**Kick-off: 10-litre spraying drone**

Contractors who spray rice for small farms need a multirotor drone to replace knapsack crews on wet ground. They fly it all season and pay for every repair, so a bent or broken piece must cost them an hour, not a week.

**Work**
- Carries 10 litres, 10 kg. Take-off mass under 30 kg.
- Sprays at least 2 l/min over a strip about 4 m wide.
- Flies 12 minutes per charge on the packs the contractors own: two of 22.2 V, 16 Ah, 224 x 66 x 76 mm, 2 kg each, used as 44.4 V. Hovering at full weight may draw 3,300 W.
- Lift at least 1.4 times take-off weight at 44.4 V.
- One person refills and changes packs within two minutes.

**Handling**
- Ready to fly, it stands on a 2 m square pad.
- Packed without tools, it fits 0.9 x 0.9 m and 0.8 m high, standing on its own feet.
- Stands fully loaded on a 20 degree bank.
- Takes a landing of three times take-off weight, shared by its feet.

**Surroundings and repair**
- Spray mist, fertiliser, dust and mud; hosed down daily.
- Blades, landing gear and whole arms are changed at the field with hex keys and spanners, without soldering.

**Making it**
- 400 a year, at a middle price.
- We are a drone workshop that cuts sheet and machines metal. We have no welding shop, and money for at most six moulds and casting dies.

# The design

**What 27 kg asks of the rotors**

I budget 13 kg for the aircraft, 4 kg for packs and 10 kg for liquid: 27 kg, or 265 N. The packs hold 44.4 V x 16 Ah = 710 Wh, and 12 minutes at 3,300 W takes 660 Wh. Hover power therefore decides the rotors, and I want as much disc area as the 2 m pad allows.

Four 737 mm propellers on a 650 mm radius measure 1.66 m across the square, with 182 mm between neighbouring discs. Six rotors of the same total area would be 602 mm each. With the same gap they need at least 2.1 m, however they are turned, which misses the pad, and they add two arms, hinges and motors to repair. Six could survive a dead motor and four cannot. That hazard stays open. A fall of 27 kg can kill, so the flight controller is to be set to keep the aircraft inside a fence, below 5 m and 5 m/s, and to stop all motors once it tips past 60 degrees. A fall from 5 m takes 1.0 s and carries 5 m, and braking at 3 m/s² takes 4 m. I double these 9 m for wind and tumbling, and people stay 20 m outside the fence. Whether these limits will do without a spare motor must still be asked of the buyer.

Each rotor hovers at 66 N. I estimate 2.4 N·m at 3,000 rpm, so 754 W at the shaft and 3.0 kW for four. A direct-drive outrunner of 100 rpm/V, rated 3.3 N·m and 5 N·m peak, covers that without a gearbox. Thrust grows with speed squared: about 106 N at 3,800 rpm on 44.4 V, and 125 N at 4,100 rpm on full packs, where the torque is 4.5 N·m. I size the structure for 125 N. The shaft runs in a 6001 bearing, which takes the thrust, and a 6901.

**Folding without trusting a latch**

The arms must fold. Swung sideways, an arm is 391 mm from hinge to rotor but the next hinge is only 366 mm away, so motors and corners collide. I fold them down instead. At 90 degrees the light in the motor mount's nose would lie 24 mm below the soles, so the fold stops at 64 degrees, with 30 mm to spare. With the blades laid back along the arms, the machine is then 0.80 m square.

The pivot sits 25 mm below the arm's axis. Thrust then closes the joint: 125 N x 391 mm = 49 N·m, which over the 43 mm from pivot to stops gives 1.14 kN on two set screws. The 8 mm pin sees the same force in double shear, 11 MPa. The latch only holds the arm up on the ground, so it can be a hand toggle, and a latch left open does not drop an arm under thrust. The screws also take up machining error. Fork, sleeve, link and lever are milled 6061; each needs accurate bores, and I keep the few dies for other pieces.

The arm is a 35 x 2 mm phenolic laminate tube, about half the mass of the same tube in aluminium. At the sleeve's end 125 N x 338 mm = 42 N·m gives 26 MPa. It is not stiff: at about 8 GPa the motor rises 7 mm at full thrust. The arm's resonance must be worked out and the control tuned to it in flight; if that fails, the tube must be stiffer.

**A box between two plates**

Two 3 mm laminate plates, 44 mm apart, hold the four forks between them and take the arms' moments as push and pull in their own planes. Laminate routes from sheet without tooling and doesn't corrode in fertiliser. Four 2 mm walls with tabs, bedded in silicone, close the sides, and the central electronics live inside. A 148 mm square hatch opens from above; its unbroken cover presses on foam, and the battery tray clamps the cover.

The packs lie on top under two straps. Inside the box they would be drier, but every change would mean opening the electronics. They sit 32 mm ahead of the middle, against the pump and filler at the tail. Their plugs go into four deck sockets, and pulling one cuts all drives. The motor lines have no further fuse, because a blown one would bring the aircraft down; the thin branches are fused.

**Liquid low and central**

The tank sits on rails between the legs, under the frame, so its weight stays near the middle as it empties. At 400 a year a rotationally moulded HDPE tank with a 3.5 mm wall suits better than a blow mould's dearer tool. The sump slopes to one outlet. The filler neck stands out at the tail, clear of the plates, with its mouth 27 mm above the 10-litre level.

A spray boom would be one more thing to fold and to break. I put one nozzle under each rotor instead, on a stem that folds inward, so the downwash carries the spray. Four 110-015 fan tips give 4 x 0.59 = 2.4 l/min at 3 bar, from a bought 5 l/min diaphragm pump. Hoses run outside under the arms, away from the wiring.

**Legs that bend before the frame does**

Loaded, the centre of mass is about 400 mm up. Straight legs on their 260 mm square would tip at 18 degrees, so each leg kinks outward at 45 degrees. The feet then stand 478 mm apart and the limit is about 30 degrees. Three times take-off weight is 199 N a foot. With 154 mm of offset that is 31 N·m, or about 146 MPa at the rail holes of the 18 x 1.5 mm tube, against 276 MPa yield. Without welding, collars and cross screws join the legs to four rails, and any leg comes out by three screws; the rear two also have a hose tie to open.

**Where the tooling money goes**

The motor mount must clamp the tube, carry the motor, and house and cool the speed controller. Milling it means two deep pockets per arm, so it becomes two A380 die castings with 3 mm walls and 3 degrees of draft, finned under the controller. Blades are moulded in PA6-GF30, one mould for each hand. With the tank that makes five moulds and casting dies. Collars are sawn from an extruded section. Routing, turning and milling cover most of the rest.

**Wiring, assembly and service**

Each arm has a power pair and a signal lead through fork and tube, plugged in under the hatch. A slack loop in the frame pays out the 28 mm that folding draws. Motor, mount, tube and nozzle are built as one arm on the bench and pinned to the fork.

The undercarriage goes together first, then pump and tank, then the lower plate with its electronics, walls, top plate and arms. Propellers follow after the motor test, and tray and packs come last. To change an arm, the contractor lifts the tray and cover, pulls two plugs and the hose, and draws one pin. A blade comes out after the hub cap's six screws.

**Check against the brief**

- Payload: met, 10 litres and 10 kg. The tank has no baffles, so slosh is to be tested.
- Take-off mass: met on the budget, 27 kg of the 30 allowed; to be weighed.
- Spray rate: met, 2.4 l/min at 3 bar against 2. The 4 m strip is to be tested.
- Hover power: missed on paper. 3.0 kW at the shafts leaves 9% for losses, pump and electronics, but at a usual 85% for motor and controller it draws 3.0 / 0.85 = 3.5 kW, with the rest 3.6 kW. Larger propellers must cure it before release, as the pad has room; their size, motors and fold are to be worked out.
- 12 minutes: missed at full weight throughout, where 3.6 kW takes 101% of the charge. The larger propellers must bring that down to 660 Wh, or 93%; a tank that empties on the way eases it further, which is to be tested.
- Lift: 4 x 106 / 265 = 1.6, an estimate to be tested on a thrust stand.
- Two-minute turnround: to be tested.
- Pad: met, 1.66 m of 2 m. Packed: met, 0.80 x 0.80 x 0.68 m inside 0.9 x 0.9 x 0.8 m, without tools. For rough roads, four foam holders come with the aircraft; each slips over an arm and its two stowed blades.
- Bank: met on statics, about 30 degrees against 20.
- Landing: met for the legs on four feet; the latches' hold on the jolted arms is to be tested. The same load on two feet, which the brief does not ask for, reaches about 290 MPa, above yield, and bends the legs.
- Hosing down: to be tested. The weak spot is the 0.5 mm gap at each arm joint, which leads to the cable bore. A 2 mm foam ring in the sleeve's face closes it, squeezed to 1.5 mm. The fork's face ends 13.5 mm below the arm's axis, so with a 28 mm bore in the sleeve the ring would have nothing to press on at the bottom; the bore is therefore 20 mm, like the fork's. A folded joint is open, so the aircraft is hosed with its arms up.
- Spray mist, fertiliser, dust and mud: not shown. The sleeves, links, levers and the propeller hubs' posts are bare aluminium and must be anodised. The motors are open, so their bearings must be ordered sealed and their life in spray tested.
- Field repair: met for blades, arms and legs, with no soldering; that each takes under an hour is to be timed. A common cable tie on a rear leg would need cutters and a new tie, so a releasable one, opened with the thumb, holds the hose's Y piece there.
- Tooling: met, five of six. No welding: met.
- Price: not costed; parts and tooling must be priced at 400 a year before the design is released.

The blade roots also flex in fast forward flight, and their fatigue life must be proved before sale.

The model does not yet include the larger propellers required above before release: it still has the 737 mm ones. It also lacks the four foam holders, which are to be cut to fit the new blades.

design.py (build123d, millimetres) builds the pieces and their assembly, and ends with product, the parts list, where each made piece names the folder of its shop programs. Its other words: bodies: what moves as one, the first standing still; joins: how the copies of a body hold; joints: a tree, each at 0 in the pose drawn; stops: copies that meet at the end of a range; cables: drawn only; order: each copy with the way it comes from, and how far; show: about six seconds of the product at work; bends: pressed aside as the other moves; carries: the load of its use; yearly: how many are made in a year; spec: the ratings, loads, sizes and flows of such a product; drives: what moves each axis; tools: tool points with their payload; balances: it walks, flies, swims or balances. Part 1 of 4:

FILE: design.py
"""Four-rotor crop-spraying drone, 10 litres. The nose points to -x, the filler neck and the pump are at the tail."""
import functools
import math

from build123d import *


# ---- Layout
ARMS = (45, 135, 225, 315)  # rear right, front right, front left, rear left
CLOCKWISE = (True, False, True, False)  # seen from above
HUB_ANGLES = (0, 31, 8, 117)
BLADE_SWINGS = ((0, 0), (0, 0), (48, 0), (0, 0))
HOSE_SIDES = (1, -1, 1, -1)
ARM_Z, HINGE_R, ROTOR_R, PROP_D = 460, 250, 650, 737
TAP_DRILL = {3: 2.5, 4: 3.3, 5: 4.2}
CLEAR = {3: 3.4, 4: 4.5, 5: 5.5, 6: 6.6}
PITCH = {3: 0.5, 4: 0.7, 5: 0.8}
LEAD_IN = 0.5

# ---- Centre frame
PLATE_T, FLOOR_Z, FRAME_GAP = 3, 434, 44
DECK_Z = FLOOR_Z + FRAME_GAP
CORNER_R, CORNER_W, CORNER_ROUND, WAIST, WAIST_ROUND = 228, 60, 5, 148, 400
WALL_L, WALL_T, WALL_Y = 230, 2, 152
TAB_L, TAB_XS, TAB_RELIEF, SLOT_L, SLOT_W = 16, (-80, 0, 80), 4, 17.4, 2.3
WALL_HOLE_X, WALL_HOLE_D, SMA = 94, 6.5, (6.35, 0.706)  # 1/4-36
STATUS_LEAD_D = 12  # the lead's plug passes the hole, which the status light covers
SPACER_D, SPACER_THREAD = 7, 9
TRAY_SCREWS = [(x, side * y) for x, y in ((-120, 82), (-45, 82), (45, 82), (83, 48)) for side in (-1, 1)]
DECK_SCREWS = [(0, -138), (0, 138), (120, -82), (120, 82)]
HATCH_L, HATCH_W, HATCH_ROUND = 148, 148, 24
TRAY_X, TRAY_L, TRAY_W, TRAY_ROUND = -25, 230, 180, 16
COVER_T, SEAL_T, SEAL_FREE = 1.5, 1.3, 2  # under the tray an unbroken cover on a closed-cell seal shuts the hatch
SEAL_W, REBATE_W = 3.5, 4  # the seal lies in a rebate round the hatch, and the screws draw the cover down on to the deck
COVER_Z = DECK_Z + PLATE_T
TRAY_TOP = COVER_Z + COVER_T + PLATE_T
PAD_L, PAD_W, PAD_T, PAD_ROUND = 204, 126, 3, 6
PACK_X, PACK_L, PACK_W, PACK_H, PACK_ROUND, PACK_LEAD_Y = -32, 224, 66, 76, 5, 13
PACK_Z = TRAY_TOP + PAD_T
STRAP_X, STRAP_W, STRAP_T, STRAP_SLOT_W = 53, 25, 1.2, 4
STRAP_GROOVE_W, STRAP_GROOVE_DEPTH = 26, 1.4  # the straps run between tray and cover
SOCKET_X, SOCKET_YS, SOCKET_THREAD, SOCKET_D = 108, (-60, -20, 20, 60), 14, 14.3  # red, black, red, black
CONTACT_D, CONTACT_L, SHROUD_H, RED_SHROUD, BLACK_SHROUD = 8, 12, 16, (13, 17), (11, 15)  # AS250 contacts; the shrouds' bore and outside differ, so that only like poles mate
SOCKET_THREAD_L, SOCKET_TAIL, PLUG_H = 12, 28, 42
GROMMET_AT, GROMMET_D = (141, -55), 14
MASTS = [(120, -125), (120, 125)]
MAST_D, MAST_L, MAST_LEAD_AT, MAST_LEAD_D = 6, 159, (-24, 0), 12  # the lead's plug passes the hole; the grommet is split
MAST_FOOT_D, MAST_FOOT_T, MAST_FOOT_H, MAST_NECK_D, MAST_SEAT, MAST_SCREW_R = 28, 6, 40, 12, 18, 10
DISH_D, DISH_T, DISH_H, DISH_NECK_D, DISH_SEAT = 36, 2, 12, 10, 9
GPS_D, GPS_H = 84, 16
MAST_Z = DECK_Z + PLATE_T + MAST_FOOT_H - MAST_SEAT
GPS_Z = MAST_Z + MAST_L - DISH_SEAT + DISH_H

# ---- Electronics
BOARD_W, BOARD_T, BOARD_DIAGONAL, BOARD_HOLE_D = 120, 2, 68, 3.2
BOARD_POSTS = [(x, y) for x in (-24, 24) for y in (-52, 52)]
POST_D, POST_H, POST_BORE = 7, 8, 3.2
BOARD_Z = FLOOR_Z + POST_H
BOARD_TOP = BOARD_Z + BOARD_T
SMALL_SOCKETS = (0, 180)  # pump, power module
MAIN_PADS, TERMINAL_W, TERMINAL_H, LUG_T = [(48, SOCKET_YS[2]), (48, SOCKET_YS[1])], 13, 10, 1.5  # plus, minus
TERMINAL_PINS, TERMINAL_PIN_D = [(2.54 * u, 2.54 * v) for u in range(-2, 3) for v in range(-2, 3)], 1.6
XT60_PINS, XT30_PINS = (BOARD_DIAGONAL - 15.4, 7.2, 2.7), (BOARD_W / 2 - 14.1, 5, 1.9)  # from the middle, pitch, hole
FC_L, FC_W, FC_H, FC_PAD_T = 68, 46, 16, 3
PORT_W, PORT_H, PORT_DEPTH, PORT_PITCHES, SIGNAL_PLUG_OUT = 8, 4.5, 4, (9, 24), 5  # three keyed sockets in each end and each side
PMU_AT, RECEIVER_AT = (-116, -26), (-112, 30)

# ---- Undercarriage
LEG_XY, LEG_D, LEG_WALL, KNEE_Z, KNEE_R, LEG_SPLAY, FOOT_D = 130, 18, 1.5, 165, 72, 45, 22  # the knee is wide enough to be bent cold in T6
LEG_R = LEG_XY * math.sqrt(2)
LEG_TOP = FLOOR_Z - PLATE_T
LEG_SLANT = (KNEE_Z - FOOT_D / 2) / math.cos(math.radians(LEG_SPLAY))
LEG_BORE, LEG_BOLT_Z, FOOT_BORE = 18.2, 406, 17.4
BLOCK_W, BLOCK_ROUND = 24, 5  # section of the collars and of the leg sockets
SEAT_L, SEAT_W, SEAT_T, SEAT_H, SEAT_ROUND, SEAT_SCREW_X = 36, 54, 4, 38, 6, 12
COLLAR_Z, COLLAR_H, COLLAR_BORE = 249, 38, 18.3
RAIL_D, SIDE_RAIL_Z, END_RAIL_Z, RAIL_THREAD = 14, 276, 260, 14
RAIL_L = 2 * LEG_XY - BLOCK_W
RAIL_FLAT, RAIL_FLAT_L, BRACKET_SCREW_Y = 6, 112, 45

# ---- Tank, from its shoulder on the side rails
TANK_Z = SIDE_RAIL_Z + RAIL_D // 2
TANK_L, TANK_W, TANK_H, TANK_CORNER, TANK_EDGE, TANK_WALL, TANK_BLEND = 256, 284, 141, 50, 10, 3.5, 5
SUMP_L, SUMP_W, SUMP_CORNER, SUMP_STEP, SUMP_H, SUMP_TIP = 228, 242, 36, 18, 57, 80
SPOUT_D, SPOUT_H, SPOUT_BORE, SPOUT_PITCH = 40, 20, 25, 4
NECK_X, NOSE_W, NOSE_Z, NOSE_H = 205, 100, 60, 62  # 10 litres stand 115 high, under the nose's roof and 27 under the mouth, so the air leaves by the neck
NECK_D, NECK_H, NECK_BORE, NECK_PITCH = 60, 20, 46, 6  # canister thread S60 x 6
RIDGE_H, RIDGE_ROOT, RIDGE_TIP, RIDGE_START, RIDGE_TURNS, RIDGE_PLAY = 0.37, 0.54, 0.24, 2.15, 1.6, 0.4  # in pitches; the play in mm
BREATHER_D = 8  # in the roof, above the 10 litres
TANK_STRAP_Y, TANK_STRAP_W, GASKET_T, GASKET_FREE = 68, 20, 2, 2.5  # the caps squeeze their gaskets 20%
NECK_TOP = NOSE_Z + NOSE_H + NECK_H
SPOUT_END = -SUMP_H - SPOUT_H

# ---- Pump bracket and plumbing
BRACKET_T, BRACKET_W, BRACKET_X0, BRACKET_X1, BRACKET_ROUND = 2, 108, 98, 188, 6
BRACKET_Z = END_RAIL_Z - RAIL_FLAT
TAB_Y0, TAB_Y1, TAB_DROP, BRACKET_BEND_R = -48, -8, 84, 2
PUMP_X, PUMP_DROP, PUMP_PORT_Y, PUMP_FOOT_T = 146, 31, 38, 4
PUMP_Z = BRACKET_Z - BRACKET_T - PUMP_DROP
PUMP_SCREWS = [(PUMP_X + x, y) for x in (-32, 32) for y in (-18, 18)]
HEAD_SCREWS, HEAD_Y0, HEAD_Y1, PUMP_FLANGE_T = [(x, z) for x in (-20, 20) for z in (-20, 20)], 12, 52, 7
CLINCH_D = 5.4
METER_Y, METER_Z, METER_SCREW_Y, METER_OFFSET = -28, 184, 11, 14
TEE_X, TEE_SCREW, FITTING_D, HOSE_D, SUCTION_D = 149, (161, 9), 15, 8, 12
BRANCH_Z, ELBOW_Z = 328, 162
CLIP_X, CLIP_Y, CLIP_DROP, CLIP_W, CLIP_T = -78, 151, 21, 14, 2  # the front arms' hoses hang in clips under the bottom plate
LEG_TIE_W = 7.5  # releasable ties hold the Y pieces to the rear legs, so that a thumb frees them

# ---- Arm hinge, from the middle of its abutting faces
PIVOT_X, PIVOT_Z, PIVOT_D, FOLD = 9, -25, 8, 64  # folded, the mount's nose is 30 mm above the soles
# The heel swings up under the fork's head on to two buffers, 25 mm from the pivot: 100 N on the folded motor gives 1.6 kN
HEEL_L, HEEL_RISE, HEEL_T, HEEL_ROOM_ROUND = 28, 10, 4, 3.2
BUFFER_D, BUFFER_H, BUFFER_PROUD, BUFFER_Y = 10, 5, 1.5, 11
BUFFER_X, ROOF_Z = PIVOT_X - 25, PIVOT_Z + HEEL_RISE + BUFFER_PROUD
# Two set screws take the thrust on their flat points. With the latch shut each goes 30 degrees past touching, for about 250 N in the link, and is locked
STOPS, STOP_PROUD, STOP_L = [(y, 18) for y in (-20, 20)], 0.5, 12
FORK_W, FORK_L, FORK_HEAD_L, CHEEK_T, FORK_POCKET_X, FORK_POCKET_ROUND = 50, 85, 21, 8, -24, 8
LUG_R, KNUCKLE_W, PIVOT_WASHER_T, FORK_BORE, CABLE_BORE = 8, 30, 1.6, 20, 20
ARM_SEAL_D, ARM_SEAL_BORE, ARM_SEAL_FREE, ARM_SEAL_SEAT = 26.6, 21, 2, 1  # the fork's face ends 13.5 under the axis; the closed joint squeezes the ring 25%
FORK_LOW, FORK_HIGH = FLOOR_Z - ARM_Z, DECK_Z - ARM_Z
FORK_TOP, FORK_BOTTOM, FORK_TAIL_H, FORK_TAIL_L = FORK_HIGH + PLATE_T, PIVOT_Z - LUG_R, 17, 23
FORK_SCREW_Y = (FORK_W - CHEEK_T) / 2
FORK_SCREW_R, FORK_THREAD = 219, 11
RECESS_X, RECESS_ZS, RECESS_L, RECESS_H, RECESS_DEPTH, RECESS_ROUND = -14, (-8, 7), 16, 10, 2, 3.5
LUG_GAP = KNUCKLE_W + 2 * PIVOT_WASHER_T + 0.4
TUBE_D, TUBE_WALL, TUBE_L, TUBE_START = 35, 2, 330, 12
SLEEVE_D, SLEEVE_L, SLEEVE_BORE, SLEEVE_BLEND = 42, 62, 35.1, 8
SLEEVE_TOP, SLEEVE_TOP_W = 22, 10  # a flat for the lever and its catch
FLANGE_T, FLANGE_W, KNUCKLE_L = 8, FORK_W, PIVOT_X + LUG_R
KEEL_W, KEEL_Z, CLAMP_XS, CLAMP_Z, SPOT_D = 14, -31, (38, 54), -25, 8
SLIT_W, SLIT_SAW_D, SLIT_AT = 1.5, 50, (43, -38)
LOCATOR_X, LOCATOR_Y = 30, 20.6
FLUTE_X, FLUTE_L, FLUTE_W, FLUTE_DEPTH = 47, 20, 6, 1
# The latch is a toggle: the lever's nose turns in a seat in the sleeve's lug, the arched link is its spring, and a steel catch keeps the lever down
LATCH_W, LINK_T, LATCH_PLAY, LATCH_PIN_D, LUG_TOP = 20, 10, 0.2, 4, 38.5
LINK_AT, EAR_L, EAR_R, LINK_OPEN, ARCH_Z, LINK_TOP = (-12, 32.5), 16, 6, 100, 40, 47.5
LEVER_AT, LEVER_EYE_R, LEVER_BACK = (16, 32.5), 4.5, 35
CAM_R, CAM_THROW, CAM_PAST, LEVER_L, LEVER_SLOT_L, LEVER_OPEN = 4, 6, 6, 50, 15, 94
CAM_X, CAM_Z = LEVER_AT[0] - CAM_THROW * math.cos(math.radians(CAM_PAST)), LEVER_AT[1] + CAM_THROW * math.sin(math.radians(CAM_PAST))
CAM_SEAT_R, CAM_WRAP, LINK_FLOOR = 4.1, 45, LINK_AT[1] - EAR_R
CATCH_X, CATCH_W, CATCH_T, CATCH_R, CATCH_GAP, CATCH_BARB, CATCH_FLARE = 46, 8, 0.3, 1.6, 21.2, 3.2, 4.5
CATCH_FREE = 4  # each leg is bent so many degrees further than it sits: 4 N at the lever's tip to start it, 7 N to free it
ARM_TIES, TIE_W, TIE_T, HOSE_ANGLE = (330, 485), 4, 1, 35

# ---- Motor mount, from the rotor axis at the height of the arm's axis
MOUNT_WALL, MOUNT_DRAFT, PARTING, MOUNT_GASKET_T = 3, 3, 0.8, 2  # the gasket is squeezed 20%
POD = [(-66, 24, 3), (-24, 47, 40), (24, 47, 40), (64, 17, 10)]  # half of the plan: x, y, corner radius
DECK_H, DECK_EDGE, TUB_H, TUB_SIDE, TUB_EDGE = 14, 3, 24, 11, 11
CLAMP_X0, CLAMP_X1, CLAMP_W, CLAMP_FLANGE_T = -120, -54, 60, 3.5
MOUNT_CLAMP_SCREWS = [(x, y) for x in (-110, -76) for y in (-24.5, 24.5)]  # tightened to 1 N m
GASKET_BAND, GASKET_EYE_D, GASKET_TUBE_GAP = 3.5, 9, 0.25  # a narrow band with an eye at each screw, so that the screws' force goes into the tube
NOSE_SCREWS, NOSE_THREAD = [(50, -12), (50, 12)], 9
BOSS_D, BOSS_H, CLAMP_RIBS, CLAMP_RIB_H = 9, 9, (-118, -101, -85, -68), 2
CORED = (3.1, 2.5)  # leads for the tapped holes
MOUNT_LOCATOR_X, MOUNT_LOCATOR_Z = -93, 22.5
FIN_YS, FIN_L, FIN_W, FIN_H = (-24, -16, -8, 0, 8, 16, 24), 56, 2.4, 4
# The controller's whole spreader lies on a filled silicone pad, on a faced and uncoated seat over the fins: 0.06 K/W
ESC_L, ESC_W, ESC_SEAT_Z, ESC_SEAT_STOCK, THERMAL_PAD_T, ESC_SCREWS = 60, 44, -20, 0.5, 0.5, [(0, -16), (0, 16)]
ESC_Z = ESC_SEAT_Z + THERMAL_PAD_T
PHASE_X, PHASE_D, PHASE_LEAD_D, PHASE_LEADS_R = -33, 10, 3.4, 2.4
LIGHT_W, LIGHT_H = 18, 8

# ---- Motor, at the same origin
MOTOR_D, MOTOR_SCREW_R, PILOT_D, PILOT_H = 88, 20, 31, 1.5
BASE_D, BASE_T, STATOR_BORE, STATOR_SEAT_D, BASE_TOP, BASE_BORE = 84, 3, 50, 54, 39, 21
STATOR_D, STATOR_Z, STATOR_H, SLOTS, POLES = 81, 21, 20, 36, 40
RING_Z, RING_TOP, RING_BORE, MAGNET_T, AIR_GAP = 18, 43, 85.6, 1.8, 0.5
RING_GROOVES, RING_GROOVE_PITCH, RING_GROOVE_DEPTH = 8, 2, 0.3
LOWER_BEARING, UPPER_BEARING, LOWER_BEARING_Z = (12, 28, 8), (12, 24, 6), 15  # 6001, 6901
BEARING_SEATS = [(outside - 0.01, width + end_float) for (_, outside, width), end_float in ((LOWER_BEARING, 0), (UPPER_BEARING, 0.1))]  # M7
SHAFT_END, DISTANCE_Z, DISTANCE_BORE = LOWER_BEARING_Z + 0.5, LOWER_BEARING_Z + LOWER_BEARING[2], 12.2
DISTANCE_L = BASE_TOP - UPPER_BEARING[2] - DISTANCE_Z
BELL_TOP, BELL_T, BELL_EDGE, BELL_BORE, BELL_SPIGOT, BELL_HUB_D, BELL_HUB_Z = 48, 2.5, 3.5, 82, 1.6, 32, 41
VENTS, VENT_R, VENT_L, VENT_W = 18, 37, 9, 5
SHAFT_D, SHAFT_PRESS_D, SHAFT_RUN_D, STUB_D, SHAFT_THREAD = 12, 12.03, 12, 15, 11  # the journals are ground to k5
RETAINER_D, RETAINER_T = 16, 2.5

# ---- Propeller
HUB_Z, HUB_T, HUB_CAP_T, HUB_W, HUB_END_R, HUB_GAP = 50, 5, 4, 36, 14, 12
HUB_SCREW_R, BLADE_PIVOT = 11.5, 30
BLADE_LEAD, BLADE_LAG, BLADE_STOWED = 100, 100, 90  # a blade swings until it meets a post
# A blade pulls 0.9 kN hovering and 1.7 kN at 4,100 rpm on its eye, which turns on a bush that both plates carry
ROOT_D, ROOT_T, ROOT_BORE, ROOT_DRAFT = 32, 10.7, 10.15, 0.6
ROOT_GROOVE, ROOT_WEB = (9.1, 13), 4  # cored from both faces, between a deep hub and a rim
ROOT_HUB_BLEND, ROOT_RIM_BLEND = 1.5, 0.8  # web to hub; web and shank to rim
BUSH_D, BUSH_PRESS_D, BUSH_RUN_D, BUSH_FLANGE_D, BUSH_FLANGE_T, BUSH_PILOT, BUSH_THREAD = 10, 10.02, 9.96, 12, 1.5, 2, 12
DRAG_RING, DRAG_GROOVE, DRAG_GROOVE_DEPTH = (13, 2), (6.5, 9), 1.4  # an O-ring in the cap, squeezed 15%, gives the blade its drag
BLADE_WASHER_D, BLADE_WASHER_BORE, BLADE_WASHER_T, EDGE_T = 28, 10.3, 0.5, 0.9
ROOT_LOW = -ROOT_T / 2 - BLADE_WASHER_T
ROOT_HIGH, BLADE_Z = ROOT_LOW + HUB_GAP, HUB_Z + HUB_T - ROOT_LOW
# 66 N at 3,000 rpm and 2.4 N m. Full packs (50 V), as at take-off with a full tank, give 125 N at 4,100 rpm and 4.5 N m; at 44.4 V it is 106 N at 3,800 rpm
# Blades are weighed into pairs and each propeller is balanced
CAMBER, CAMBER_FROM, CAMBER_FULL = 0.06, 15, 60  # of the chord
SHANK_SLIM, SHANK_END = 0.3, 35  # at the eye the shank is thick almost from edge to edge (0 is a bar, 1 the aerofoil)
BLADE_L, BLADE_STEPS = PROP_D / 2 - BLADE_PIVOT, 48
# From the pivot: station, trailing edge, leading edge, blade angle, thickness. The pitch is 11 inches.
BLADE = [(2, -15.5, 15.5, 0, 5.5), (15, -17, 16.5, 2, 4.8), (26, -21, 18, 8, 4.5), (42, -31, 23, 16, 4.5), (68, -36, 24, 19, 4.5), (105, -35, 23, 17, 4.4), (145, -31, 21, 14, 4.1),
         (190, -26, 19, 11.5, 3.7), (235, -20, 16, 9.5, 3.1), (275, -16, 13, 8.3, 2.6), (305, -13, 11, 7.5, 2.2), (325, -11, 8, 7, 1.8), (BLADE_L, -8, 3, 7, 1.4)]

# ---- Drop stem, from its pivot
STEM_PIVOT_Z, STEM_FOLD = -55, 90
CLEVIS_H = -STEM_PIVOT_Z - TUB_H - FIN_H
CLEVIS_W, CLEVIS_R, CLEVIS_FOOT_L, CLEVIS_FOOT_T, CLEVIS_SCREW_X, CLEVIS_BLEND = 18, 11, 48, 4, 18.5, 3
TONGUE_T, TONGUE_R, STEM_GAP, STEM_PIN_D = 7, 9, 0.7, 4.1  # a wave washer presses in each gap
STEM_SOCKET_D, STEM_SOCKET_Z, STEM_SOCKET_END, STEM_SEAT = 20, -13, -40, 20
STEM_D, STEM_WALL, STEM_L, STEM_BORE = 16, 1.5, 96, 16.1
NOZZLE_Z = STEM_SOCKET_END + STEM_SEAT - STEM_L
INLET_Z, INLET_Y, NOZZLE_END = -9, 30, -82

LOW = (Align.CENTER, Align.CENTER, Align.MIN)
HIGH = (Align.CENTER, Align.CENTER, Align.MAX)
CUT = Mode.SUBTRACT


def sin(a):
    return math.sin(math.radians(a))


def cos(a):
    return math.cos(math.radians(a))


def tan(a):
    return math.tan(math.radians(a))


def turn(x, y, angle):
    return x * cos(angle) - y * sin(angle), x * sin(angle) + y * cos(angle)


def ring_of(r, count, start=0):
    return [turn(r, 0, start + 360 * k / count) for k in range(count)]


def both_sides(half):
    """Half of an outline and its mirror image about the first axis."""
    return half + [(u, -v, *r) for u, v, *r in reversed(half)]


def outline(corners):
    """A sketch from corners (u, v), or (u, v, radius) where they are rounded."""
    points, joints, edges = [Vector(c[0], c[1]) for c in corners], [], []
    for k, (p, c) in enumerate(zip(points, corners)):
        a, b, r = (points[k - 1] - p).normalized(), (points[(k + 1) % len(points)] - p).normalized(), c[2] if len(c) > 2 else 0
        half = a.get_angle(b) / 2
        joints.append((p + a * (r / tan(half)), p + (a + b).normalized() * (r / sin(half) - r), p + b * (r / tan(half))) if r else (p,))
    for this, following in zip(joints, joints[1:] + joints[:1]):
        if len(this) == 3:
            edges.append(Edge.make_three_point_arc(*this))
        if (following[0] - this[-1]).length > 1e-6:
            edges.append(Edge.make_line(this[-1], following[0]))
    face = Face(Wire(edges))
    return face if face.normal_at().Z > 0 else -face


def inset(corners, by):
    """The corners of a convex, clockwise outline, moved inward."""
    out = []
    for k, (u, v, r) in enumerate(corners):
        p = Vector(u, v)
        a, b = ((Vector(*corners[j % len(corners)][:2]) - p).normalized() for j in (k - 1, k + 1))
        q = p + (a + b).normalized() * (by / sin(a.get_angle(b) / 2))
        out.append((q.X, q.Y, max(r - by, 2)))
    return out


def spin(profile, at=Location(), mode=Mode.ADD):
    """Revolves corners (radius, height) about the z axis of a place."""
    revolve(at * (Plane.XZ * outline(profile)), Axis(at.position, Plane(at).z_dir), mode=mode)


def across(sketch, width, y=0, mode=Mode.ADD):
    """Extrudes a side view (x, z) to both sides of y."""
    extrude(Plane.XZ.offset(-y - width / 2) * sketch, width, dir=(0, -1, 0), mode=mode)


def along(sketch, x0, x1, mode=Mode.ADD):
    """Extrudes an end view (y, z) from x0 to x1."""
    extrude(Plane.YZ.offset(x0) * sketch, x1 - x0, dir=(1, 0, 0), mode=mode)


def rod(d, start, end, mode=Mode.ADD, end_d=None):
    """A round boss or hole from one point to another; with end_d it has draft."""
    way = Vector(end) - Vector(start)
    plane = Plane(start, z_dir=way)
    add(Solid.make_cone(d / 2, end_d / 2, way.length, plane) if end_d else Solid.make_cylinder(d / 2, way.length, plane), mode=mode)


def tapped(size, at, way, depth):
    """A blind thread, drilled three pitches deeper and ending in the drill's point."""
    core, full = TAP_DRILL[size] / 2, depth + 3 * PITCH[size]
    spin([(0, 0), (size / 2, 0), (size / 2, depth), (core, depth), (core, full), (0, full + core / tan(70))], Plane(at, z_dir=way).location, CUT)


def block(x0, x1, y0, y1, z0, z1, mode=Mode.ADD):
    add(Solid.make_box(x1 - x0, y1 - y0, z1 - z0, Plane((x0, y0, z0))), mode=mode)


def drafted(x, y, length, width, z0, z1, mode=Mode.ADD):
    """A rib or notch with round corners that narrows from z0 to z1."""
    lean = abs(z1 - z0) * tan(MOUNT_DRAFT)
    loft([Pos(x, y, z) * outline([(u * (length / 2 - d), v * (width / 2 - d), 1 - d) for u, v in ((1, 1), (-1, 1), (-1, -1), (1, -1))]) for z, d in ((z0, 0), (z1, lean))], ruled=True, mode=mode)


# ======== Centre frame

# The walls are bedded in silicone, which also fills the reliefs beside their tabs
WALL_SIDES = (0, 90, 180, 270)  # tail, right, nose, left
WALLS = [Rot(0, 0, a) * Plane.YZ.offset(WALL_Y).location * Pos(0, FLOOR_Z, 0) for a in WALL_SIDES]  # x along the wall, y upward, z outward
UPPER_FORK_SCREWS = [(r, y) for r in (LEG_R + SEAT_SCREW_X, FORK_SCREW_R) for y in (-FORK_SCREW_Y, FORK_SCREW_Y)]
OUTER_FORK_SCREWS = [(FORK_SCREW_R, y) for y in (-FORK_SCREW_Y, FORK_SCREW_Y)]
SEAT_SCREWS = [(x, y) for x in (-SEAT_SCREW_X, SEAT_SCREW_X) for y in (-FORK_SCREW_Y, FORK_SCREW_Y)]
LOWER_FORK_SCREWS = OUTER_FORK_SCREWS + [(LEG_R + x, y) for x, y in SEAT_SCREWS]
MAST_SCREWS = [(x + u, y + v) for x, y in MASTS for u, v in ring_of(MAST_SCREW_R, 3)]
MAST_LEADS = [(x + MAST_LEAD_AT[0], y + MAST_LEAD_AT[1]) for x, y in MASTS]
SPACERS = TRAY_SCREWS + DECK_SCREWS
TOP_HOLES = {CLEAR[4]: [turn(*p, a) for a in ARMS for p in UPPER_FORK_SCREWS], CLEAR[3]: SPACERS + MAST_SCREWS, MAST_LEAD_D: MAST_LEADS, SOCKET_D: [(SOCKET_X, y) for y in SOCKET_YS]}
BOTTOM_HOLES = {CLEAR[4]: [turn(*p, a) for a in ARMS for p in LOWER_FORK_SCREWS], CLEAR[3]: SPACERS + BOARD_POSTS, GROMMET_D: [GROMMET_AT]}
TAIL_HOLES = {WALL_HOLE_D: [(-WALL_HOLE_X, FRAME_GAP / 2)], STATUS_LEAD_D: [(WALL_HOLE_X, FRAME_GAP / 2)]}


def plate_sketch(holes):
    corners = [(*turn(*p, a), r) for a in ARMS for *p, r in ((CORNER_R, -CORNER_W / 2, CORNER_ROUND), (CORNER_R, CORNER_W / 2, CORNER_ROUND), (*turn(WAIST, 0, 45), WAIST_ROUND))]
    with BuildSketch() as plate:
        add(outline(corners))
        with PolarLocations(WALL_Y, len(WALL_SIDES)), Locations(*[(0, x) for x in TAB_XS]):
            SlotOverall(SLOT_L, SLOT_W, 90, mode=CUT)
        for d, places in holes.items():
            with Locations(*places):
                Circle(d / 2, mode=CUT)
    return plate.sketch


def make_bottom_plate():
    with BuildPart() as part:
        extrude(plate_sketch(BOTTOM_HOLES), PLATE_T)
    return part.part


def hatch_sketch(margin=0):
    with BuildSketch() as hatch:
        RectangleRounded(HATCH_L + 2 * margin, HATCH_W + 2 * margin, HATCH_ROUND + margin)
    return hatch.sketch


def make_top_plate():
    with BuildPart() as part:
        extrude(plate_sketch(TOP_HOLES), PLATE_T)
        extrude(hatch_sketch(), PLATE_T, mode=CUT)
        extrude(Pos(0, 0, PLATE_T) * hatch_sketch(REBATE_W), -SEAL_T, mode=CUT)
    return part.part


def wall_sketch():
    half = [(TAB_L / 2, PLATE_T, 0.5), (TAB_L / 2, -2.5, 1.8), (TAB_L / 2 + TAB_RELIEF, -2.5, 1.8), (TAB_L / 2 + TAB_RELIEF, 0, 0.5)]
    tab = [(-u, v, r) for u, v, r in reversed(half)] + half
    edge = [(-WALL_L / 2, 0, 0.5), *[(x + u, v, r) for x in TAB_XS for u, v, r in tab], (WALL_L / 2, 0, 0.5)]
    return outline([(u, -v, r) for u, v, r in edge] + [(u, FRAME_GAP + v, r) for u, v, r in reversed(edge)])


def make_side_wall():
    with BuildPart() as part:
        extrude(wall_sketch(), WALL_T / 2, both=True)
    return part.part


def make_tail_wall():
    with BuildPart() as part:
        extrude(wall_sketch(), WALL_T / 2, both=True)
        for d, places in TAIL_HOLES.items():
            with Locations(*places):
                Hole(d / 2)
    return part.part


def make_spacer():
    r = SPACER_D / 2
    with BuildPart() as part:
        spin([(0, 0), (r - 0.3, 0), (r, 0.3), (r, FRAME_GAP - 0.3), (r - 0.3, FRAME_GAP), (0, FRAME_GAP)])
        tapped(3, (0, 0, 0), (0, 0, 1), SPACER_THREAD)
        tapped(3, (0, 0, FRAME_GAP), (0, 0, -1), SPACER_THREAD)
    return part.part


def make_hub_post(bore=POST_BORE, height=HUB_GAP):
    with BuildPart() as part:
        Cylinder(POST_D / 2, height, align=LOW)
        chamfer(part.edges().filter_by(GeomType.CIRCLE), 0.3)
        Hole(bore / 2)
    return part.part


def make_board_post():
    """Tapped, so that its screw stays as a stud when the board is lifted out through the hatch."""
    with BuildPart() as part:
        add(make_hub_post(3, POST_H))
    return part.part


def tray_sketch():
    with BuildSketch() as plate:
        with Locations((TRAY_X, 0)):
            RectangleRounded(TRAY_L, TRAY_W, TRAY_ROUND)
        with Locations(*TRAY_SCREWS):
            Circle(CLEAR[3] / 2, mode=CUT)
    return plate.sketch


def make_battery_tray():
    """It lies with its grooves down."""
    with BuildPart() as part:
        extrude(tray_sketch(), PLATE_T)
        with BuildSketch(), GridLocations(2 * STRAP_X, 2 * PACK_W + STRAP_T, 2, 2):
            SlotCenterToCenter(STRAP_W, STRAP_SLOT_W)
        extrude(amount=PLATE_T, mode=CUT)
        with BuildSketch(Plane.XY.offset(PLATE_T)), GridLocations(2 * STRAP_X, 0, 2, 1):
            RectangleRounded(STRAP_GROOVE_W, 2 * PACK_W + STRAP_T + STRAP_SLOT_W, 3.1)
        extrude(amount=-STRAP_GROOVE_DEPTH, mode=CUT)
    return part.part


def make_hatch_cover():
    with BuildPart() as part:
        extrude(tray_sketch(), COVER_T)
    return part.part


def make_hatch_seal():
    with BuildPart() as part:
        with BuildSketch():
            add(hatch_sketch(SEAL_W))
            add(hatch_sketch(), mode=CUT)
        extrude(amount=SEAL_FREE)
    return part.part


def make_battery_pad():
    with BuildPart() as part:
        with BuildSketch():
            RectangleRounded(PAD_L, PAD_W, PAD_ROUND)
        extrude(amount=PAD_T)
    return part.part


def make_damping_pad():
    with BuildPart() as part:
        with BuildSketch():
            RectangleRounded(FC_L - 8, FC_W - 8, PAD_ROUND)
        extrude(amount=FC_PAD_T)
    return part.part


def make_mast_foot():
    r, neck = MAST_FOOT_D / 2, MAST_NECK_D / 2
    with BuildPart() as part:
        spin([(0, 0), (r, 0), (r, MAST_FOOT_T - LEAD_IN), (r - LEAD_IN, MAST_FOOT_T), (neck, MAST_FOOT_T, 1), (neck, MAST_FOOT_H - 2), (neck - 1.5, MAST_FOOT_H), (0, MAST_FOOT_H)])
        rod(MAST_D + 0.1, (0, 0, MAST_FOOT_H - MAST_SEAT), (0, 0, MAST_FOOT_H), CUT)
        with PolarLocations(MAST_SCREW_R, 3):
            Hole(3 / 2)
    return part.part


def make_mast():
    with BuildPart() as part:
        Cylinder(MAST_D / 2, MAST_L, align=LOW)
    return part.part


def make_mast_dish():
    r, neck = DISH_D / 2, DISH_NECK_D / 2
    with BuildPart() as part:
        spin([(0, 0), (neck - LEAD_IN, 0), (neck, LEAD_IN), (neck, DISH_H - DISH_T - 1, 1), (r, DISH_H - DISH_T), (r, DISH_H), (0, DISH_H)])
        rod(MAST_D + 0.1, (0, 0, 0), (0, 0, DISH_SEAT), CUT)
    return part.part


def board_corners():
    cut = BOARD_DIAGONAL * math.sqrt(2) - BOARD_W / 2
    return [turn(BOARD_W / 2, y, a) for a in (0, 90, 180, 270) for y in (-cut, cut)]


def make_distribution_board():
    pins = [(d, [turn(r, y, a) for a in angles for y in (-pitch / 2, pitch / 2)]) for (r, pitch, d), angles in ((XT60_PINS, ARMS), (XT30_PINS, SMALL_SOCKETS))]
    with BuildPart() as part:
        extrude(outline(board_corners()), BOARD_T)
        for d, places in ((BOARD_HOLE_D, BOARD_POSTS), (TERMINAL_PIN_D, [(x + u, y + v) for x, y in MAIN_PADS for u, v in TERMINAL_PINS]), *pins):
            with Locations(*places):
                Hole(d / 2)
    return part.part


# ======== Undercarriage

LEG_HAND = (-45, 45, -45, 45)  # the side rail's way, seen from each leg


def leg(hand):
    reach = KNEE_R * tan(LEG_SPLAY / 2)
    knee, slant = Vector(0, 0, KNEE_Z - LEG_TOP), Vector(sin(LEG_SPLAY), 0, -cos(LEG_SPLAY))
    with BuildPart() as part:
        with BuildLine() as path:
            Line((0, 0, 0), knee + Vector(0, 0, reach))
            TangentArc(knee + Vector(0, 0, reach), knee + slant * reach, tangent=(0, 0, -1))
            Line(knee + slant * reach, knee + slant * LEG_SLANT)
        with BuildSketch():
            Circle(LEG_D / 2)
            Circle(LEG_D / 2 - LEG_WALL, mode=CUT)
        sweep(path=path.line)
        for d, z, angle in leg_holes(hand):
            rod(d, (*turn(-LEG_D, 0, angle), z), (*turn(LEG_D, 0, angle), z), CUT)
    return part.part


def leg_holes(hand):
    return [(CLEAR[4], LEG_BOLT_Z - LEG_TOP, 90), (CLEAR[5], SIDE_RAIL_Z - LEG_TOP, hand), (CLEAR[5], END_RAIL_Z - LEG_TOP, -hand)]


def make_leg_a():
    return leg(LEG_HAND[0])


def make_leg_b():
    return leg(LEG_HAND[1])


def make_leg_socket():
    with BuildPart() as part:
        with BuildSketch():
            RectangleRounded(SEAT_L, SEAT_W, SEAT_ROUND)
        extrude(amount=-SEAT_T)
        with BuildSketch():
            RectangleRounded(BLOCK_W, BLOCK_W, BLOCK_ROUND)
        extrude(amount=-SEAT_H)
        r = LEG_BORE / 2
        spin([(0, 0), (r, 0), (r, LEAD_IN - SEAT_H), (r + LEAD_IN, -SEAT_H), (0, -SEAT_H)], mode=CUT)
        with Locations(*SEAT_SCREWS):
            Hole(CLEAR[4] / 2)
        rod(CLEAR[4], (0, -BLOCK_W, LEG_BOLT_Z - LEG_TOP), (0, BLOCK_W, LEG_BOLT_Z - LEG_TOP), CUT)
    return part.part


def make_collar():
    with BuildPart() as part:
        with BuildSketch():
            RectangleRounded(BLOCK_W, BLOCK_W, BLOCK_ROUND)
            Circle(COLLAR_BORE / 2, mode=CUT)
        extrude(amount=COLLAR_H)
        rod(CLEAR[5], (-BLOCK_W, 0, SIDE_RAIL_Z - COLLAR_Z), (BLOCK_W, 0, SIDE_RAIL_Z - COLLAR_Z), CUT)
        rod(CLEAR[5], (0, -BLOCK_W, END_RAIL_Z - COLLAR_Z), (0, BLOCK_W, END_RAIL_Z - COLLAR_Z), CUT)
    return part.part


def make_rail():
    with BuildPart() as part:
        rod(RAIL_D, (-RAIL_L / 2, 0, 0), (RAIL_L / 2, 0, 0))
        for end in (-1, 1):
            tapped(5, (end * RAIL_L / 2, 0, 0), (-end, 0, 0), RAIL_THREAD)
    return part.part


def make_pump_rail():
    with BuildPart() as part:
        add(make_rail())
        block(-RAIL_FLAT_L / 2, RAIL_FLAT_L / 2, -RAIL_D, RAIL_D, -RAIL_D, -RAIL_FLAT, CUT)
        with GridLocations(2 * BRACKET_SCREW_Y, 0, 2, 1):
            Hole(4 / 2)
    return part.part


BRACKET_HOLES = {CLEAR[4]: [(LEG_XY, y) for y in (-BRACKET_SCREW_Y, BRACKET_SCREW_Y)], CLINCH_D: PUMP_SCREWS, CLEAR[3]: [TEE_SCREW]}
BRACKET_EDGE = BRACKET_X0 + BRACKET_T + BRACKET_BEND_R + 2  # the tab's bend lies outside this edge


def make_pump_bracket():
    """Its top face is z = 0; the tab that hangs down carries the flow meter."""
    t, r = BRACKET_T, BRACKET_BEND_R
    with BuildPart() as part:
        with BuildSketch():
            with Locations(((BRACKET_EDGE + BRACKET_X1) / 2, 0)):
                RectangleRounded(BRACKET_X1 - BRACKET_EDGE, BRACKET_W, BRACKET_ROUND - 1)
        extrude(amount=-t)
        tab = [(BRACKET_EDGE, 0), (BRACKET_X0, 0, r + t), (BRACKET_X0, -TAB_DROP), (BRACKET_X0 + t, -TAB_DROP), (BRACKET_X0 + t, -t, r), (BRACKET_EDGE, -t)]
        across(outline(tab), TAB_Y1 - TAB_Y0, (TAB_Y0 + TAB_Y1) / 2)
        fillet(part.edges().filter_by(Axis.X).group_by(Axis.Z)[0], BRACKET_ROUND)
        for d, places in BRACKET_HOLES.items():
            with Locations(*places):
                Hole(d / 2)
        for y in (METER_Y - METER_SCREW_Y, METER_Y + METER_SCREW_Y):
            rod(CLEAR[3], (BRACKET_X0, y, METER_Z - BRACKET_Z), (BRACKET_X0 + t, y, METER_Z - BRACKET_Z), CUT)
    return part.part


def thread_root(d, pitch):
    return d / 2 - RIDGE_H * pitch


def coarse_thread(d, pitch, at=Location(), female=False):
    """The ridge under a neck's mouth, or the cap's ridge that bears on it from below."""
    h, root, tip = RIDGE_H * pitch, RIDGE_ROOT * pitch / 2, RIDGE_TIP * pitch / 2
    r, way = (d / 2 + RIDGE_PLAY, -1) if female else (thread_root(d, pitch), 1)
    z = -RIDGE_START * pitch - female * (root + tip - RIDGE_PLAY * (root - tip) / h + 0.08)
    section = Plane.XZ * outline([(r + way * u, z + v) for u, v in both_sides([(-0.5, root + 0.5 * (root - tip) / h), (h, tip)])])
    add(at * Rot(0, 0, 180 * (1.5 - RIDGE_TURNS)) * Solid.sweep(section, Edge.make_helix(pitch, RIDGE_TURNS * pitch, r, (0, 0, z)), is_frenet=True))


@functools.cache
def tank_body(wall=0):
    """The tank's outside, or with wall the room in it; neck and spout are still closed."""
    lean = (SUMP_L - SUMP_TIP) / 2 / (SUMP_H - SUMP_STEP)
    step = -SUMP_STEP + wall * (math.hypot(1, lean) - 1) / lean
    tip = SUMP_TIP - 2 * wall * (math.hypot(1, lean) - lean)
    with BuildPart() as part:
        with BuildSketch(Plane.XY.offset(wall)):
            RectangleRounded(TANK_L - 2 * wall, TANK_W - 2 * wall, TANK_CORNER - wall)
        extrude(amount=TANK_H - 2 * wall)
        fillet(part.edges().filter_by(Axis.Z, reverse=True), TANK_EDGE - wall)
        with BuildPart() as nose:
            with BuildSketch(Plane.XY.offset(NOSE_Z + wall)):
                with Locations((NECK_X / 2, 0)):
                    SlotCenterToCenter(NECK_X, NOSE_W - 2 * wall)
            extrude(amount=NOSE_H - 2 * wall)
            fillet(nose.edges().filter_by(Axis.Z, reverse=True), TANK_EDGE - wall)
        fillet([e for e in part.edges() if abs(e.bounding_box().min.X - TANK_L / 2 + wall) < 0.01 and max(abs(v.Y) for v in e.vertices()) < NOSE_W], TANK_BLEND + wall)
        with BuildSketch(Plane.XY.offset(step)) as sump:
            RectangleRounded(SUMP_L - 2 * wall, SUMP_W - 2 * wall, SUMP_CORNER - wall)
        extrude(amount=wall - step)
        with BuildSketch(Plane.XY.offset(wall - SUMP_H)) as low:
            RectangleRounded(tip, tip + SUMP_W - SUMP_L, SUMP_CORNER - (SUMP_TIP - tip) / 2)
        loft([Pos(0, 0, step) * sump.sketch_local.face(), Pos(0, 0, wall - SUMP_H) * low.sketch_local.face()], ruled=True)
        fillet([e for e in part.edges() if any(all(abs(v.Z - z) < 0.01 for v in e.vertices()) for z in (step, wall - SUMP_H))], TANK_EDGE - wall)
        fillet([e for e in part.edges() if all(abs(v.Z - wall) < 0.01 and max(abs(v.X) - SUMP_L / 2, abs(v.Y) - SUMP_W / 2) < 0.01 for v in e.vertices())], 1 + wall)
        for x, d, pitch, root, end, way in ((NECK_X, NECK_D, NECK_PITCH, NOSE_Z + NOSE_H, NECK_TOP, 1), (0, SPOUT_D, SPOUT_PITCH, -SUMP_H, SPOUT_END, -1)):
            r, z0, z1 = thread_root(d, pitch) - wall, root - way * wall, end - way * wall
            spin([(0, z0 - way), (r + 1.5 + wall, z0 - way), (r + 1.5 + wall, z0), (r, z0, 1 + wall), (r, z1, 0.8 + wall / 5), (0, z1)], Pos(x, 0, 0) * Rot(0, 0, 90))
            if not wall:
                coarse_thread(d, pitch, Pos(x, 0, end) * Rot(90 - 90 * way, 0, 0))
    return part.part


def make_tank():
    with BuildPart() as part:
        add(tank_body())
        add(tank_body(TANK_WALL), mode=CUT)
        rod(NECK_BORE, (NECK_X, 0, NECK_TOP - 2 * TANK_WALL), (NECK_X, 0, NECK_TOP), CUT)
        rod(SPOUT_BORE, (0, 0, SPOUT_END), (0, 0, SPOUT_END + 2 * TANK_WALL), CUT)
        rod(BREATHER_D, (0, 0, TANK_H - 2 * TANK_WALL), (0, 0, TANK_H), CUT)
    return part.part


# ======== Arm hinge

def make_fork():
    (ear_x, ear_z), head, tail = LINK_AT, -FORK_HEAD_L, -FORK_L
    body = [(tail, FORK_LOW), (head, FORK_LOW), (head, FORK_BOTTOM, 2), (0, FORK_BOTTOM), (0, PIVOT_Z + LUG_R), (-STOP_PROUD, PIVOT_Z + LUG_R), (-STOP_PROUD, FORK_TOP), (head, FORK_TOP), (head, FORK_HIGH), (tail + FORK_TAIL_L, FORK_HIGH, 4), (tail, FORK_LOW + FORK_TAIL_H, 4)]
    lug = [(0, PIVOT_Z - LUG_R), (PIVOT_X + LUG_R, PIVOT_Z - LUG_R, LUG_R), (PIVOT_X + LUG_R, PIVOT_Z + LUG_R, LUG_R), (0, PIVOT_Z + LUG_R)]
    ear = [(ear_x - EAR_L / 2, FORK_TOP), (ear_x + EAR_L / 2, FORK_TOP), (ear_x + EAR_L / 2, ear_z + EAR_R, EAR_R), (ear_x - EAR_L / 2, ear_z + EAR_R, EAR_R)]
    gap, half = LINK_T / 2 + LATCH_PLAY, FORK_W / 2 - CHEEK_T
    with BuildPart() as part:
        across(outline(body), FORK_W)
        across(outline(lug), FORK_W)
        across(outline(ear), LATCH_W)
        block(head, 0, -gap, gap, LINK_FLOOR, LINK_TOP, CUT)
        extrude(outline(both_sides([(tail - 1, half), (FORK_POCKET_X, half, FORK_POCKET_ROUND)])), FORK_W, both=True, mode=CUT)
        extrude(Pos(0, 0, ROOF_Z) * outline(both_sides([(head - 1, LUG_GAP / 2, HEEL_ROOM_ROUND), (KNUCKLE_L + 1, LUG_GAP / 2)])), FORK_W, dir=(0, 0, -1), mode=CUT)
        for y in (-BUFFER_Y, BUFFER_Y):
            rod(BUFFER_D, (BUFFER_X, y, ROOF_Z), (BUFFER_X, y, ROOF_Z + BUFFER_H - BUFFER_PROUD), CUT)
        r, through = FORK_BORE / 2, FORK_POCKET_X - FORK_POCKET_ROUND
        spin([(0, 0), (r + LEAD_IN, 0), (r, -LEAD_IN), (r, through), (0, through)], Pos(-STOP_PROUD, 0, 0) * Rot(0, 90, 0), CUT)
        with BuildSketch(*[Plane.XZ.offset(side * FORK_W / 2) for side in (-1, 1)]), Locations(*[(RECESS_X, z) for z in RECESS_ZS]):
            RectangleRounded(RECESS_L, RECESS_H, RECESS_ROUND)
        extrude(amount=RECESS_DEPTH, both=True, mode=CUT)
        rod(PIVOT_D, (PIVOT_X, -FORK_W, PIVOT_Z), (PIVOT_X, FORK_W, PIVOT_Z), CUT)
        rod(LATCH_PIN_D, (ear_x, -FORK_W, ear_z), (ear_x, FORK_W, ear_z), CUT)
        for r, y in UPPER_FORK_SCREWS:
            tapped(4, (r - HINGE_R, y, FORK_HIGH), (0, 0, -1), FORK_THREAD)
        for r, y in LOWER_FORK_SCREWS:
            tapped(4, (r - HINGE_R, y, FORK_LOW), (0, 0, 1), FORK_THREAD)
    return part.part


def keeled_sketch(width, low):
    """The sleeve's round section with a flat on top and a keel under it."""
    r, edge = SLEEVE_D / 2, Vector(SLEEVE_TOP_W / 2, SLEEVE_TOP)
    flank = math.degrees(math.atan2(edge.Y, edge.X) - math.acos(r / edge.length))
    with BuildSketch() as section:
        Circle(r)
        add(outline([turn(r, 0, flank), (edge.X, edge.Y, SLEEVE_BLEND), (-edge.X, edge.Y, SLEEVE_BLEND), turn(r, 0, 180 - flank)]))
        Rectangle(width, -low, align=(Align.CENTER, Align.MAX))
        fillet([v for v in section.vertices() if abs(abs(v.X) - width / 2) < 0.01 and low + 1 < v.Y < 0], SLEEVE_BLEND)
    return section.sketch


def heel_side():
    """The heel's flat lies level under the buffers at the end of the fold."""
    root = PIVOT_Z + (HEEL_RISE - PIVOT_X * sin(FOLD)) / cos(FOLD)
    tip = [(PIVOT_X + x, PIVOT_Z + z, 1) for x, z in (turn(-HEEL_L, rise, FOLD) for rise in (HEEL_RISE, HEEL_RISE - HEEL_T))]
    return [(0, root, 6), *tip, (KNUCKLE_L, KEEL_Z - 1.5)]


def cam_seat():
    """The lug's hollow: its lip keeps the nose from climbing, and the slope above leads the nose in."""
    x, lip = CAM_X - CAM_R, (CAM_X - CAM_R + CAM_SEAT_R * (1 - cos(CAM_WRAP)) + 0.3, CAM_Z + CAM_SEAT_R * sin(CAM_WRAP) + 0.3)
    return [(FLANGE_T, SLEEVE_TOP + 2.5), (x, LINK_FLOOR + 1.5, CAM_SEAT_R), (x, CAM_Z + CAM_SEAT_R * tan(CAM_WRAP / 2), CAM_SEAT_R), (*lip, 0.3), (x - 1, LUG_TOP), (FLANGE_T, LUG_TOP)]


def make_sleeve():
    low, shoulder = min(z for _, z, *_ in heel_side()) - 1, STOPS[0][1] + 6
    flange = both_sides([(low, KNUCKLE_W / 2), (-14.5, KNUCKLE_W / 2, 6), (-4.5, FLANGE_W / 2, 6), (shoulder, FLANGE_W / 2, 6), (shoulder, LATCH_W / 2, 6), (LUG_TOP, LATCH_W / 2, 1)])
    slit_x, slit_z = SLIT_AT
    with BuildPart() as part:
        along(outline([(y, z, *r) for z, y, *r in flange]), 0, FLANGE_T)
        along(keeled_sketch(KNUCKLE_W, low), FLANGE_T, KNUCKLE_L)
        block(-HEEL_L, 0, -KNUCKLE_W / 2, KNUCKLE_W / 2, low, ROOF_Z)
        across(outline([(0, LUG_TOP), *heel_side(), (KNUCKLE_L, LUG_TOP)]), FORK_W, mode=Mode.INTERSECT)
        along(keeled_sketch(KEEL_W, KEEL_Z), KNUCKLE_L, SLEEVE_L)
        across(outline(cam_seat()), FORK_W, mode=CUT)
        r, c, seat = SLEEVE_BORE / 2, CABLE_BORE / 2, ARM_SEAL_D / 2 + 0.1
        spin([(0, 0), (seat, 0), (seat, ARM_SEAL_SEAT), (c + LEAD_IN, ARM_SEAL_SEAT), (c, ARM_SEAL_SEAT + LEAD_IN), (c, TUBE_START), (r, TUBE_START), (r, SLEEVE_L - LEAD_IN), (r + LEAD_IN, SLEEVE_L), (0, SLEEVE_L)], Rot(0, 90, 0), CUT)
        rod(PIVOT_D, (PIVOT_X, -FORK_W, PIVOT_Z), (PIVOT_X, FORK_W, PIVOT_Z), CUT)
        for y, z in STOPS:
            rod(5, (0, y, z), (FLANGE_T, y, z), CUT)
        with BuildSketch(Plane.XZ):
            with Locations((slit_x + SLEEVE_L / 2, slit_z)):
                SlotCenterToCenter(SLEEVE_L, SLIT_SAW_D)
        extrude(amount=SLIT_W / 2, both=True, mode=CUT)
        for x in CLAMP_XS:
            rod(SPOT_D, (x, KEEL_W / 2, CLAMP_Z), (x, FORK_W, CLAMP_Z), CUT)
            rod(CLEAR[4], (x, 0, CLAMP_Z), (x, KEEL_W, CLAMP_Z), CUT)
            rod(4, (x, -KEEL_W, CLAMP_Z), (x, 0, CLAMP_Z), CUT)
        for side in (-1, 1):
            rod(SPOT_D, (LOCATOR_X, side * LOCATOR_Y, 0), (LOCATOR_X, side * FORK_W, 0), CUT)
        with BuildSketch(*[Plane.XZ.offset(side * SLEEVE_D / 2) for side in (-1, 1)]), Locations((FLUTE_X, 0)):
            SlotOverall(FLUTE_L, FLUTE_W)
        extrude(amount=FLUTE_DEPTH, both=True, mode=CUT)
        rod(3, (LOCATOR_X, -FORK_W, 0), (LOCATOR_X, FORK_W, 0), CUT)
        rod(3, (CATCH_X, 0, 0), (CATCH_X, 0, SLEEVE_TOP), CUT)
    return part.part

def make_arm_seal():
    """It lies in the sleeve's face and bears on the fork's, round the leads."""
    with BuildPart() as part:
        Cylinder(ARM_SEAL_D / 2, ARM_SEAL_FREE, align=LOW)
        Hole(ARM_SEAL_BORE / 2)
    return part.part


def make_latch_link():
    """It arches over the sleeve's lug. Shut, its foot stands on the fork and its toe stops the lever; swung open, its back lies on the fork."""
    (px, pz), (qx, qz), lean, eye = LINK_AT, LEVER_AT, LINK_OPEN - 90, LEVER_EYE_R
    foot, toe, sole = px + EAR_L / 2, qx + LEVER_SLOT_L - 0.05, SLEEVE_TOP + 1.5
    back = lambda z: px - EAR_R / cos(lean) + (z - pz) * tan(lean)
    side = [(back(LINK_FLOOR), LINK_FLOOR, EAR_R + 0.3), (foot, LINK_FLOOR, 0.5), (foot, ARCH_Z, 4), (qx - eye, ARCH_Z, 4), (qx - eye, sole, 4), (toe, sole, 0.5), (toe, sole + 3, 1),
            (qx + eye + 1, qz - 2, 6), (qx + eye + 1, LINK_TOP, 13), (back(LINK_TOP), LINK_TOP, 14)]
    with BuildPart() as part:
        across(outline(side), LINK_T)
        for x, z in (LINK_AT, LEVER_AT):
            rod(LATCH_PIN_D, (x, -LINK_T, z), (x, LINK_T, z), CUT)
    return part.part


def make_latch_lever():
    """Its nose lies in the lug's seat, past centre, and its pad on the sleeve."""
    (qx, qz), nose, floor = LEVER_AT, CAM_X - CAM_R, LEVER_AT[0] + LEVER_SLOT_L
    tip, under = qx + LEVER_L, LEVER_BACK - 7
    side = [(nose, CAM_Z - CAM_R, CAM_R), (CAM_X + 1, CAM_Z - CAM_R, 6), (floor - 2, SLEEVE_TOP, 3), (floor + 6, SLEEVE_TOP, 3), (floor + 11, under, 6), (tip - 12, under + 2, 12), (tip, LEVER_BACK + 2, 1), (tip - 1.5, LEVER_BACK + 4.5, 1),
            (tip - 10, LEVER_BACK, 10), (floor + 6, LEVER_BACK, 20), (qx + 6, CAM_Z + CAM_R, 20), (nose, CAM_Z + CAM_R, CAM_R)]
    gap = LINK_T / 2 + LATCH_PLAY
    with BuildPart() as part:
        across(outline(side), LATCH_W)
        block(0, floor, -gap, gap, 0, LINK_TOP, CUT)
        rod(LATCH_PIN_D, (qx, -LATCH_W, qz), (qx, LATCH_W, qz), CUT)
    return part.part


def catch_line():
    """Half of the catch's inner face (y, z), from the middle of its base: a leg, a barb that bears on the lever's edge, and a lead-in."""
    leg, base = CATCH_GAP / 2, CATCH_T
    knee = LEVER_BACK - SLEEVE_TOP - (leg - LATCH_W / 2)
    barb = (leg - CATCH_BARB * cos(45), knee + CATCH_BARB * sin(45))
    return [(0, base), (leg, base), (leg, knee), barb, (barb[0] + CATCH_FLARE * cos(45), barb[1] + CATCH_FLARE * sin(45))]


def make_latch_catch():
    _, corner, knee, barb, end = catch_line()
    t, r = CATCH_T, CATCH_R
    inside = [(*corner, r), (*knee, r), (*barb, r + t), end]
    outside = [(end[0] + t * cos(45), end[1] - t * sin(45)), (barb[0] + t / cos(45), barb[1], r), (knee[0] + t, knee[1] + t * tan(22.5), r + t), (corner[0] + t, 0, r + t)]
    with BuildPart() as part:
        along(outline(inside + outside + [(-y, *rest) for y, *rest in reversed(inside + outside)]), -CATCH_W / 2, CATCH_W / 2)
        Hole(CLEAR[3] / 2)
    return part.part


TUBE_HOLES = [*[(LOCATOR_X - TUBE_START, (0, side, 0), 3.2) for side in (1, -1)], (ROTOR_R + MOUNT_LOCATOR_X - HINGE_R - TUBE_START, (0, 0, 1), 4.2)]


def make_arm_tube():
    with BuildPart() as part:
        with BuildSketch(Plane.YZ):
            Circle(TUBE_D / 2)
            Circle(TUBE_D / 2 - TUBE_WALL, mode=CUT)
        extrude(amount=TUBE_L)
        for x, way, d in TUBE_HOLES:
            rod(d, (x, 0, 0), Vector(x, 0, 0) + Vector(way) * TUBE_D, CUT)
    return part.part


# ======== Motor mount: two die castings that clamp the tube and house the speed controller

def pod_levels(way):
    """Height and inset of the pod's outside, from the parting up (1) or down (-1)."""
    lean = tan(MOUNT_DRAFT)
    if way > 0:
        return [(PARTING, 0), (DECK_H - DECK_EDGE, (DECK_H - DECK_EDGE) * lean), (DECK_H, DECK_EDGE + 0.5)]
    return [(-PARTING, 0), (-TUB_SIDE, TUB_SIDE * lean), (-TUB_H + 4, TUB_EDGE / 2), (-TUB_H, TUB_EDGE)]


def pod_loft(levels, mode=Mode.ADD):
    loft([Pos(0, 0, z) * outline(inset(both_sides(POD), by)) for z, by in levels], ruled=True, mode=mode)


@functools.cache
def mount_room(way):
    """What the core forms: the tube's seat and the room in the pod."""
    levels = pod_levels(way)
    with BuildPart() as part:
        pod_loft([(-way, MOUNT_WALL - 0.4)] + [(z - way * MOUNT_WALL * share, by + MOUNT_WALL * (1 - share / 2)) for (z, by), share in zip(levels[1:], (0.3, 0.6, 1) if way < 0 else (0.4, 1))])
        rod(TUBE_D, (CLAMP_X0 - 5, 0, 0), (CLAMP_X1 - MOUNT_WALL, 0, 0))
    return part.part


@functools.cache
def mount_outside(way):
    r, lean = TUBE_D / 2 + MOUNT_WALL, tan(MOUNT_DRAFT)
    barrel = [(0, CLAMP_X0 + 0.5), (r - 1.5, CLAMP_X0 + 1.5), (r, CLAMP_X0 + 2)]
    for x in CLAMP_RIBS:
        barrel += [(r, x + 0.5), (r + CLAMP_RIB_H, x + 1), (r + CLAMP_RIB_H, x + 3), (r, x + 3.5)]
    barrel += [(r, CLAMP_X1), (r - 8, CLAMP_X1 + 6), (0, CLAMP_X1 + 7)]
    flange = both_sides([(CLAMP_X0, CLAMP_W / 2, 6), (CLAMP_X1 + 4, CLAMP_W / 2, 3)])
    with BuildPart() as part:
        spin(barrel, Rot(0, 90, 0))
        split(bisect_by=Plane.XY.offset(way * PARTING), keep=Keep.TOP if way > 0 else Keep.BOTTOM)
        pod_loft(pod_levels(way))
        loft([Pos(0, 0, way * (PARTING + z)) * outline(inset(flange, z * lean)) for z in (0, CLAMP_FLANGE_T)], ruled=True)
        for x, y in MOUNT_CLAMP_SCREWS:
            rod(BOSS_D + 1, (x, y, way * PARTING), (x, y, way * BOSS_H), end_d=BOSS_D)
        if way > 0:
            rod(BOSS_D + 0.5, (MOUNT_LOCATOR_X, 0, TUBE_D / 2), (MOUNT_LOCATOR_X, 0, MOUNT_LOCATOR_Z), end_d=BOSS_D)
    return part.part


def mount_top_casting():
    with BuildPart() as part:
        add(mount_outside(1))
        add(mount_room(1), mode=CUT)
        for x, y in NOSE_SCREWS:
            rod(BOSS_D + 0.5, (x, y, DECK_H - 1), (x, y, -PARTING), end_d=BOSS_D - 0.8)
        for x, y in MOUNT_CLAMP_SCREWS:
            rod(CLEAR[4] - 0.4, (x, y, PARTING), (x, y, BOSS_H), CUT, CLEAR[4] - 1)
        rod(PILOT_D - 0.6, (0, 0, DECK_H - MOUNT_WALL), (0, 0, DECK_H), CUT, PILOT_D - 1)
    return part.part


def make_mount_top():
    with BuildPart() as part:
        add(mount_top_casting())
        for x, y in NOSE_SCREWS:
            rod(CLEAR[4], (x, y, -PARTING), (x, y, DECK_H), CUT)
        for x, y in MOUNT_CLAMP_SCREWS:
            rod(CLEAR[4], (x, y, 0), (x, y, BOSS_H), CUT)
            rod(SPOT_D, (x, y, BOSS_H), (x, y, TUBE_D), CUT)
        for d, places in ((PILOT_D + 0.1, [(0, 0)]), (PHASE_D, [(PHASE_X, 0)]), (CLEAR[4], ring_of(MOTOR_SCREW_R, 4, 45)), (4, [(MOUNT_LOCATOR_X, 0)])):
            with Locations(*places):
                Hole(d / 2)
    return part.part


FLOOR_SCREWS = [(-CLEVIS_SCREW_X, 0), (CLEVIS_SCREW_X, 0), *ESC_SCREWS]
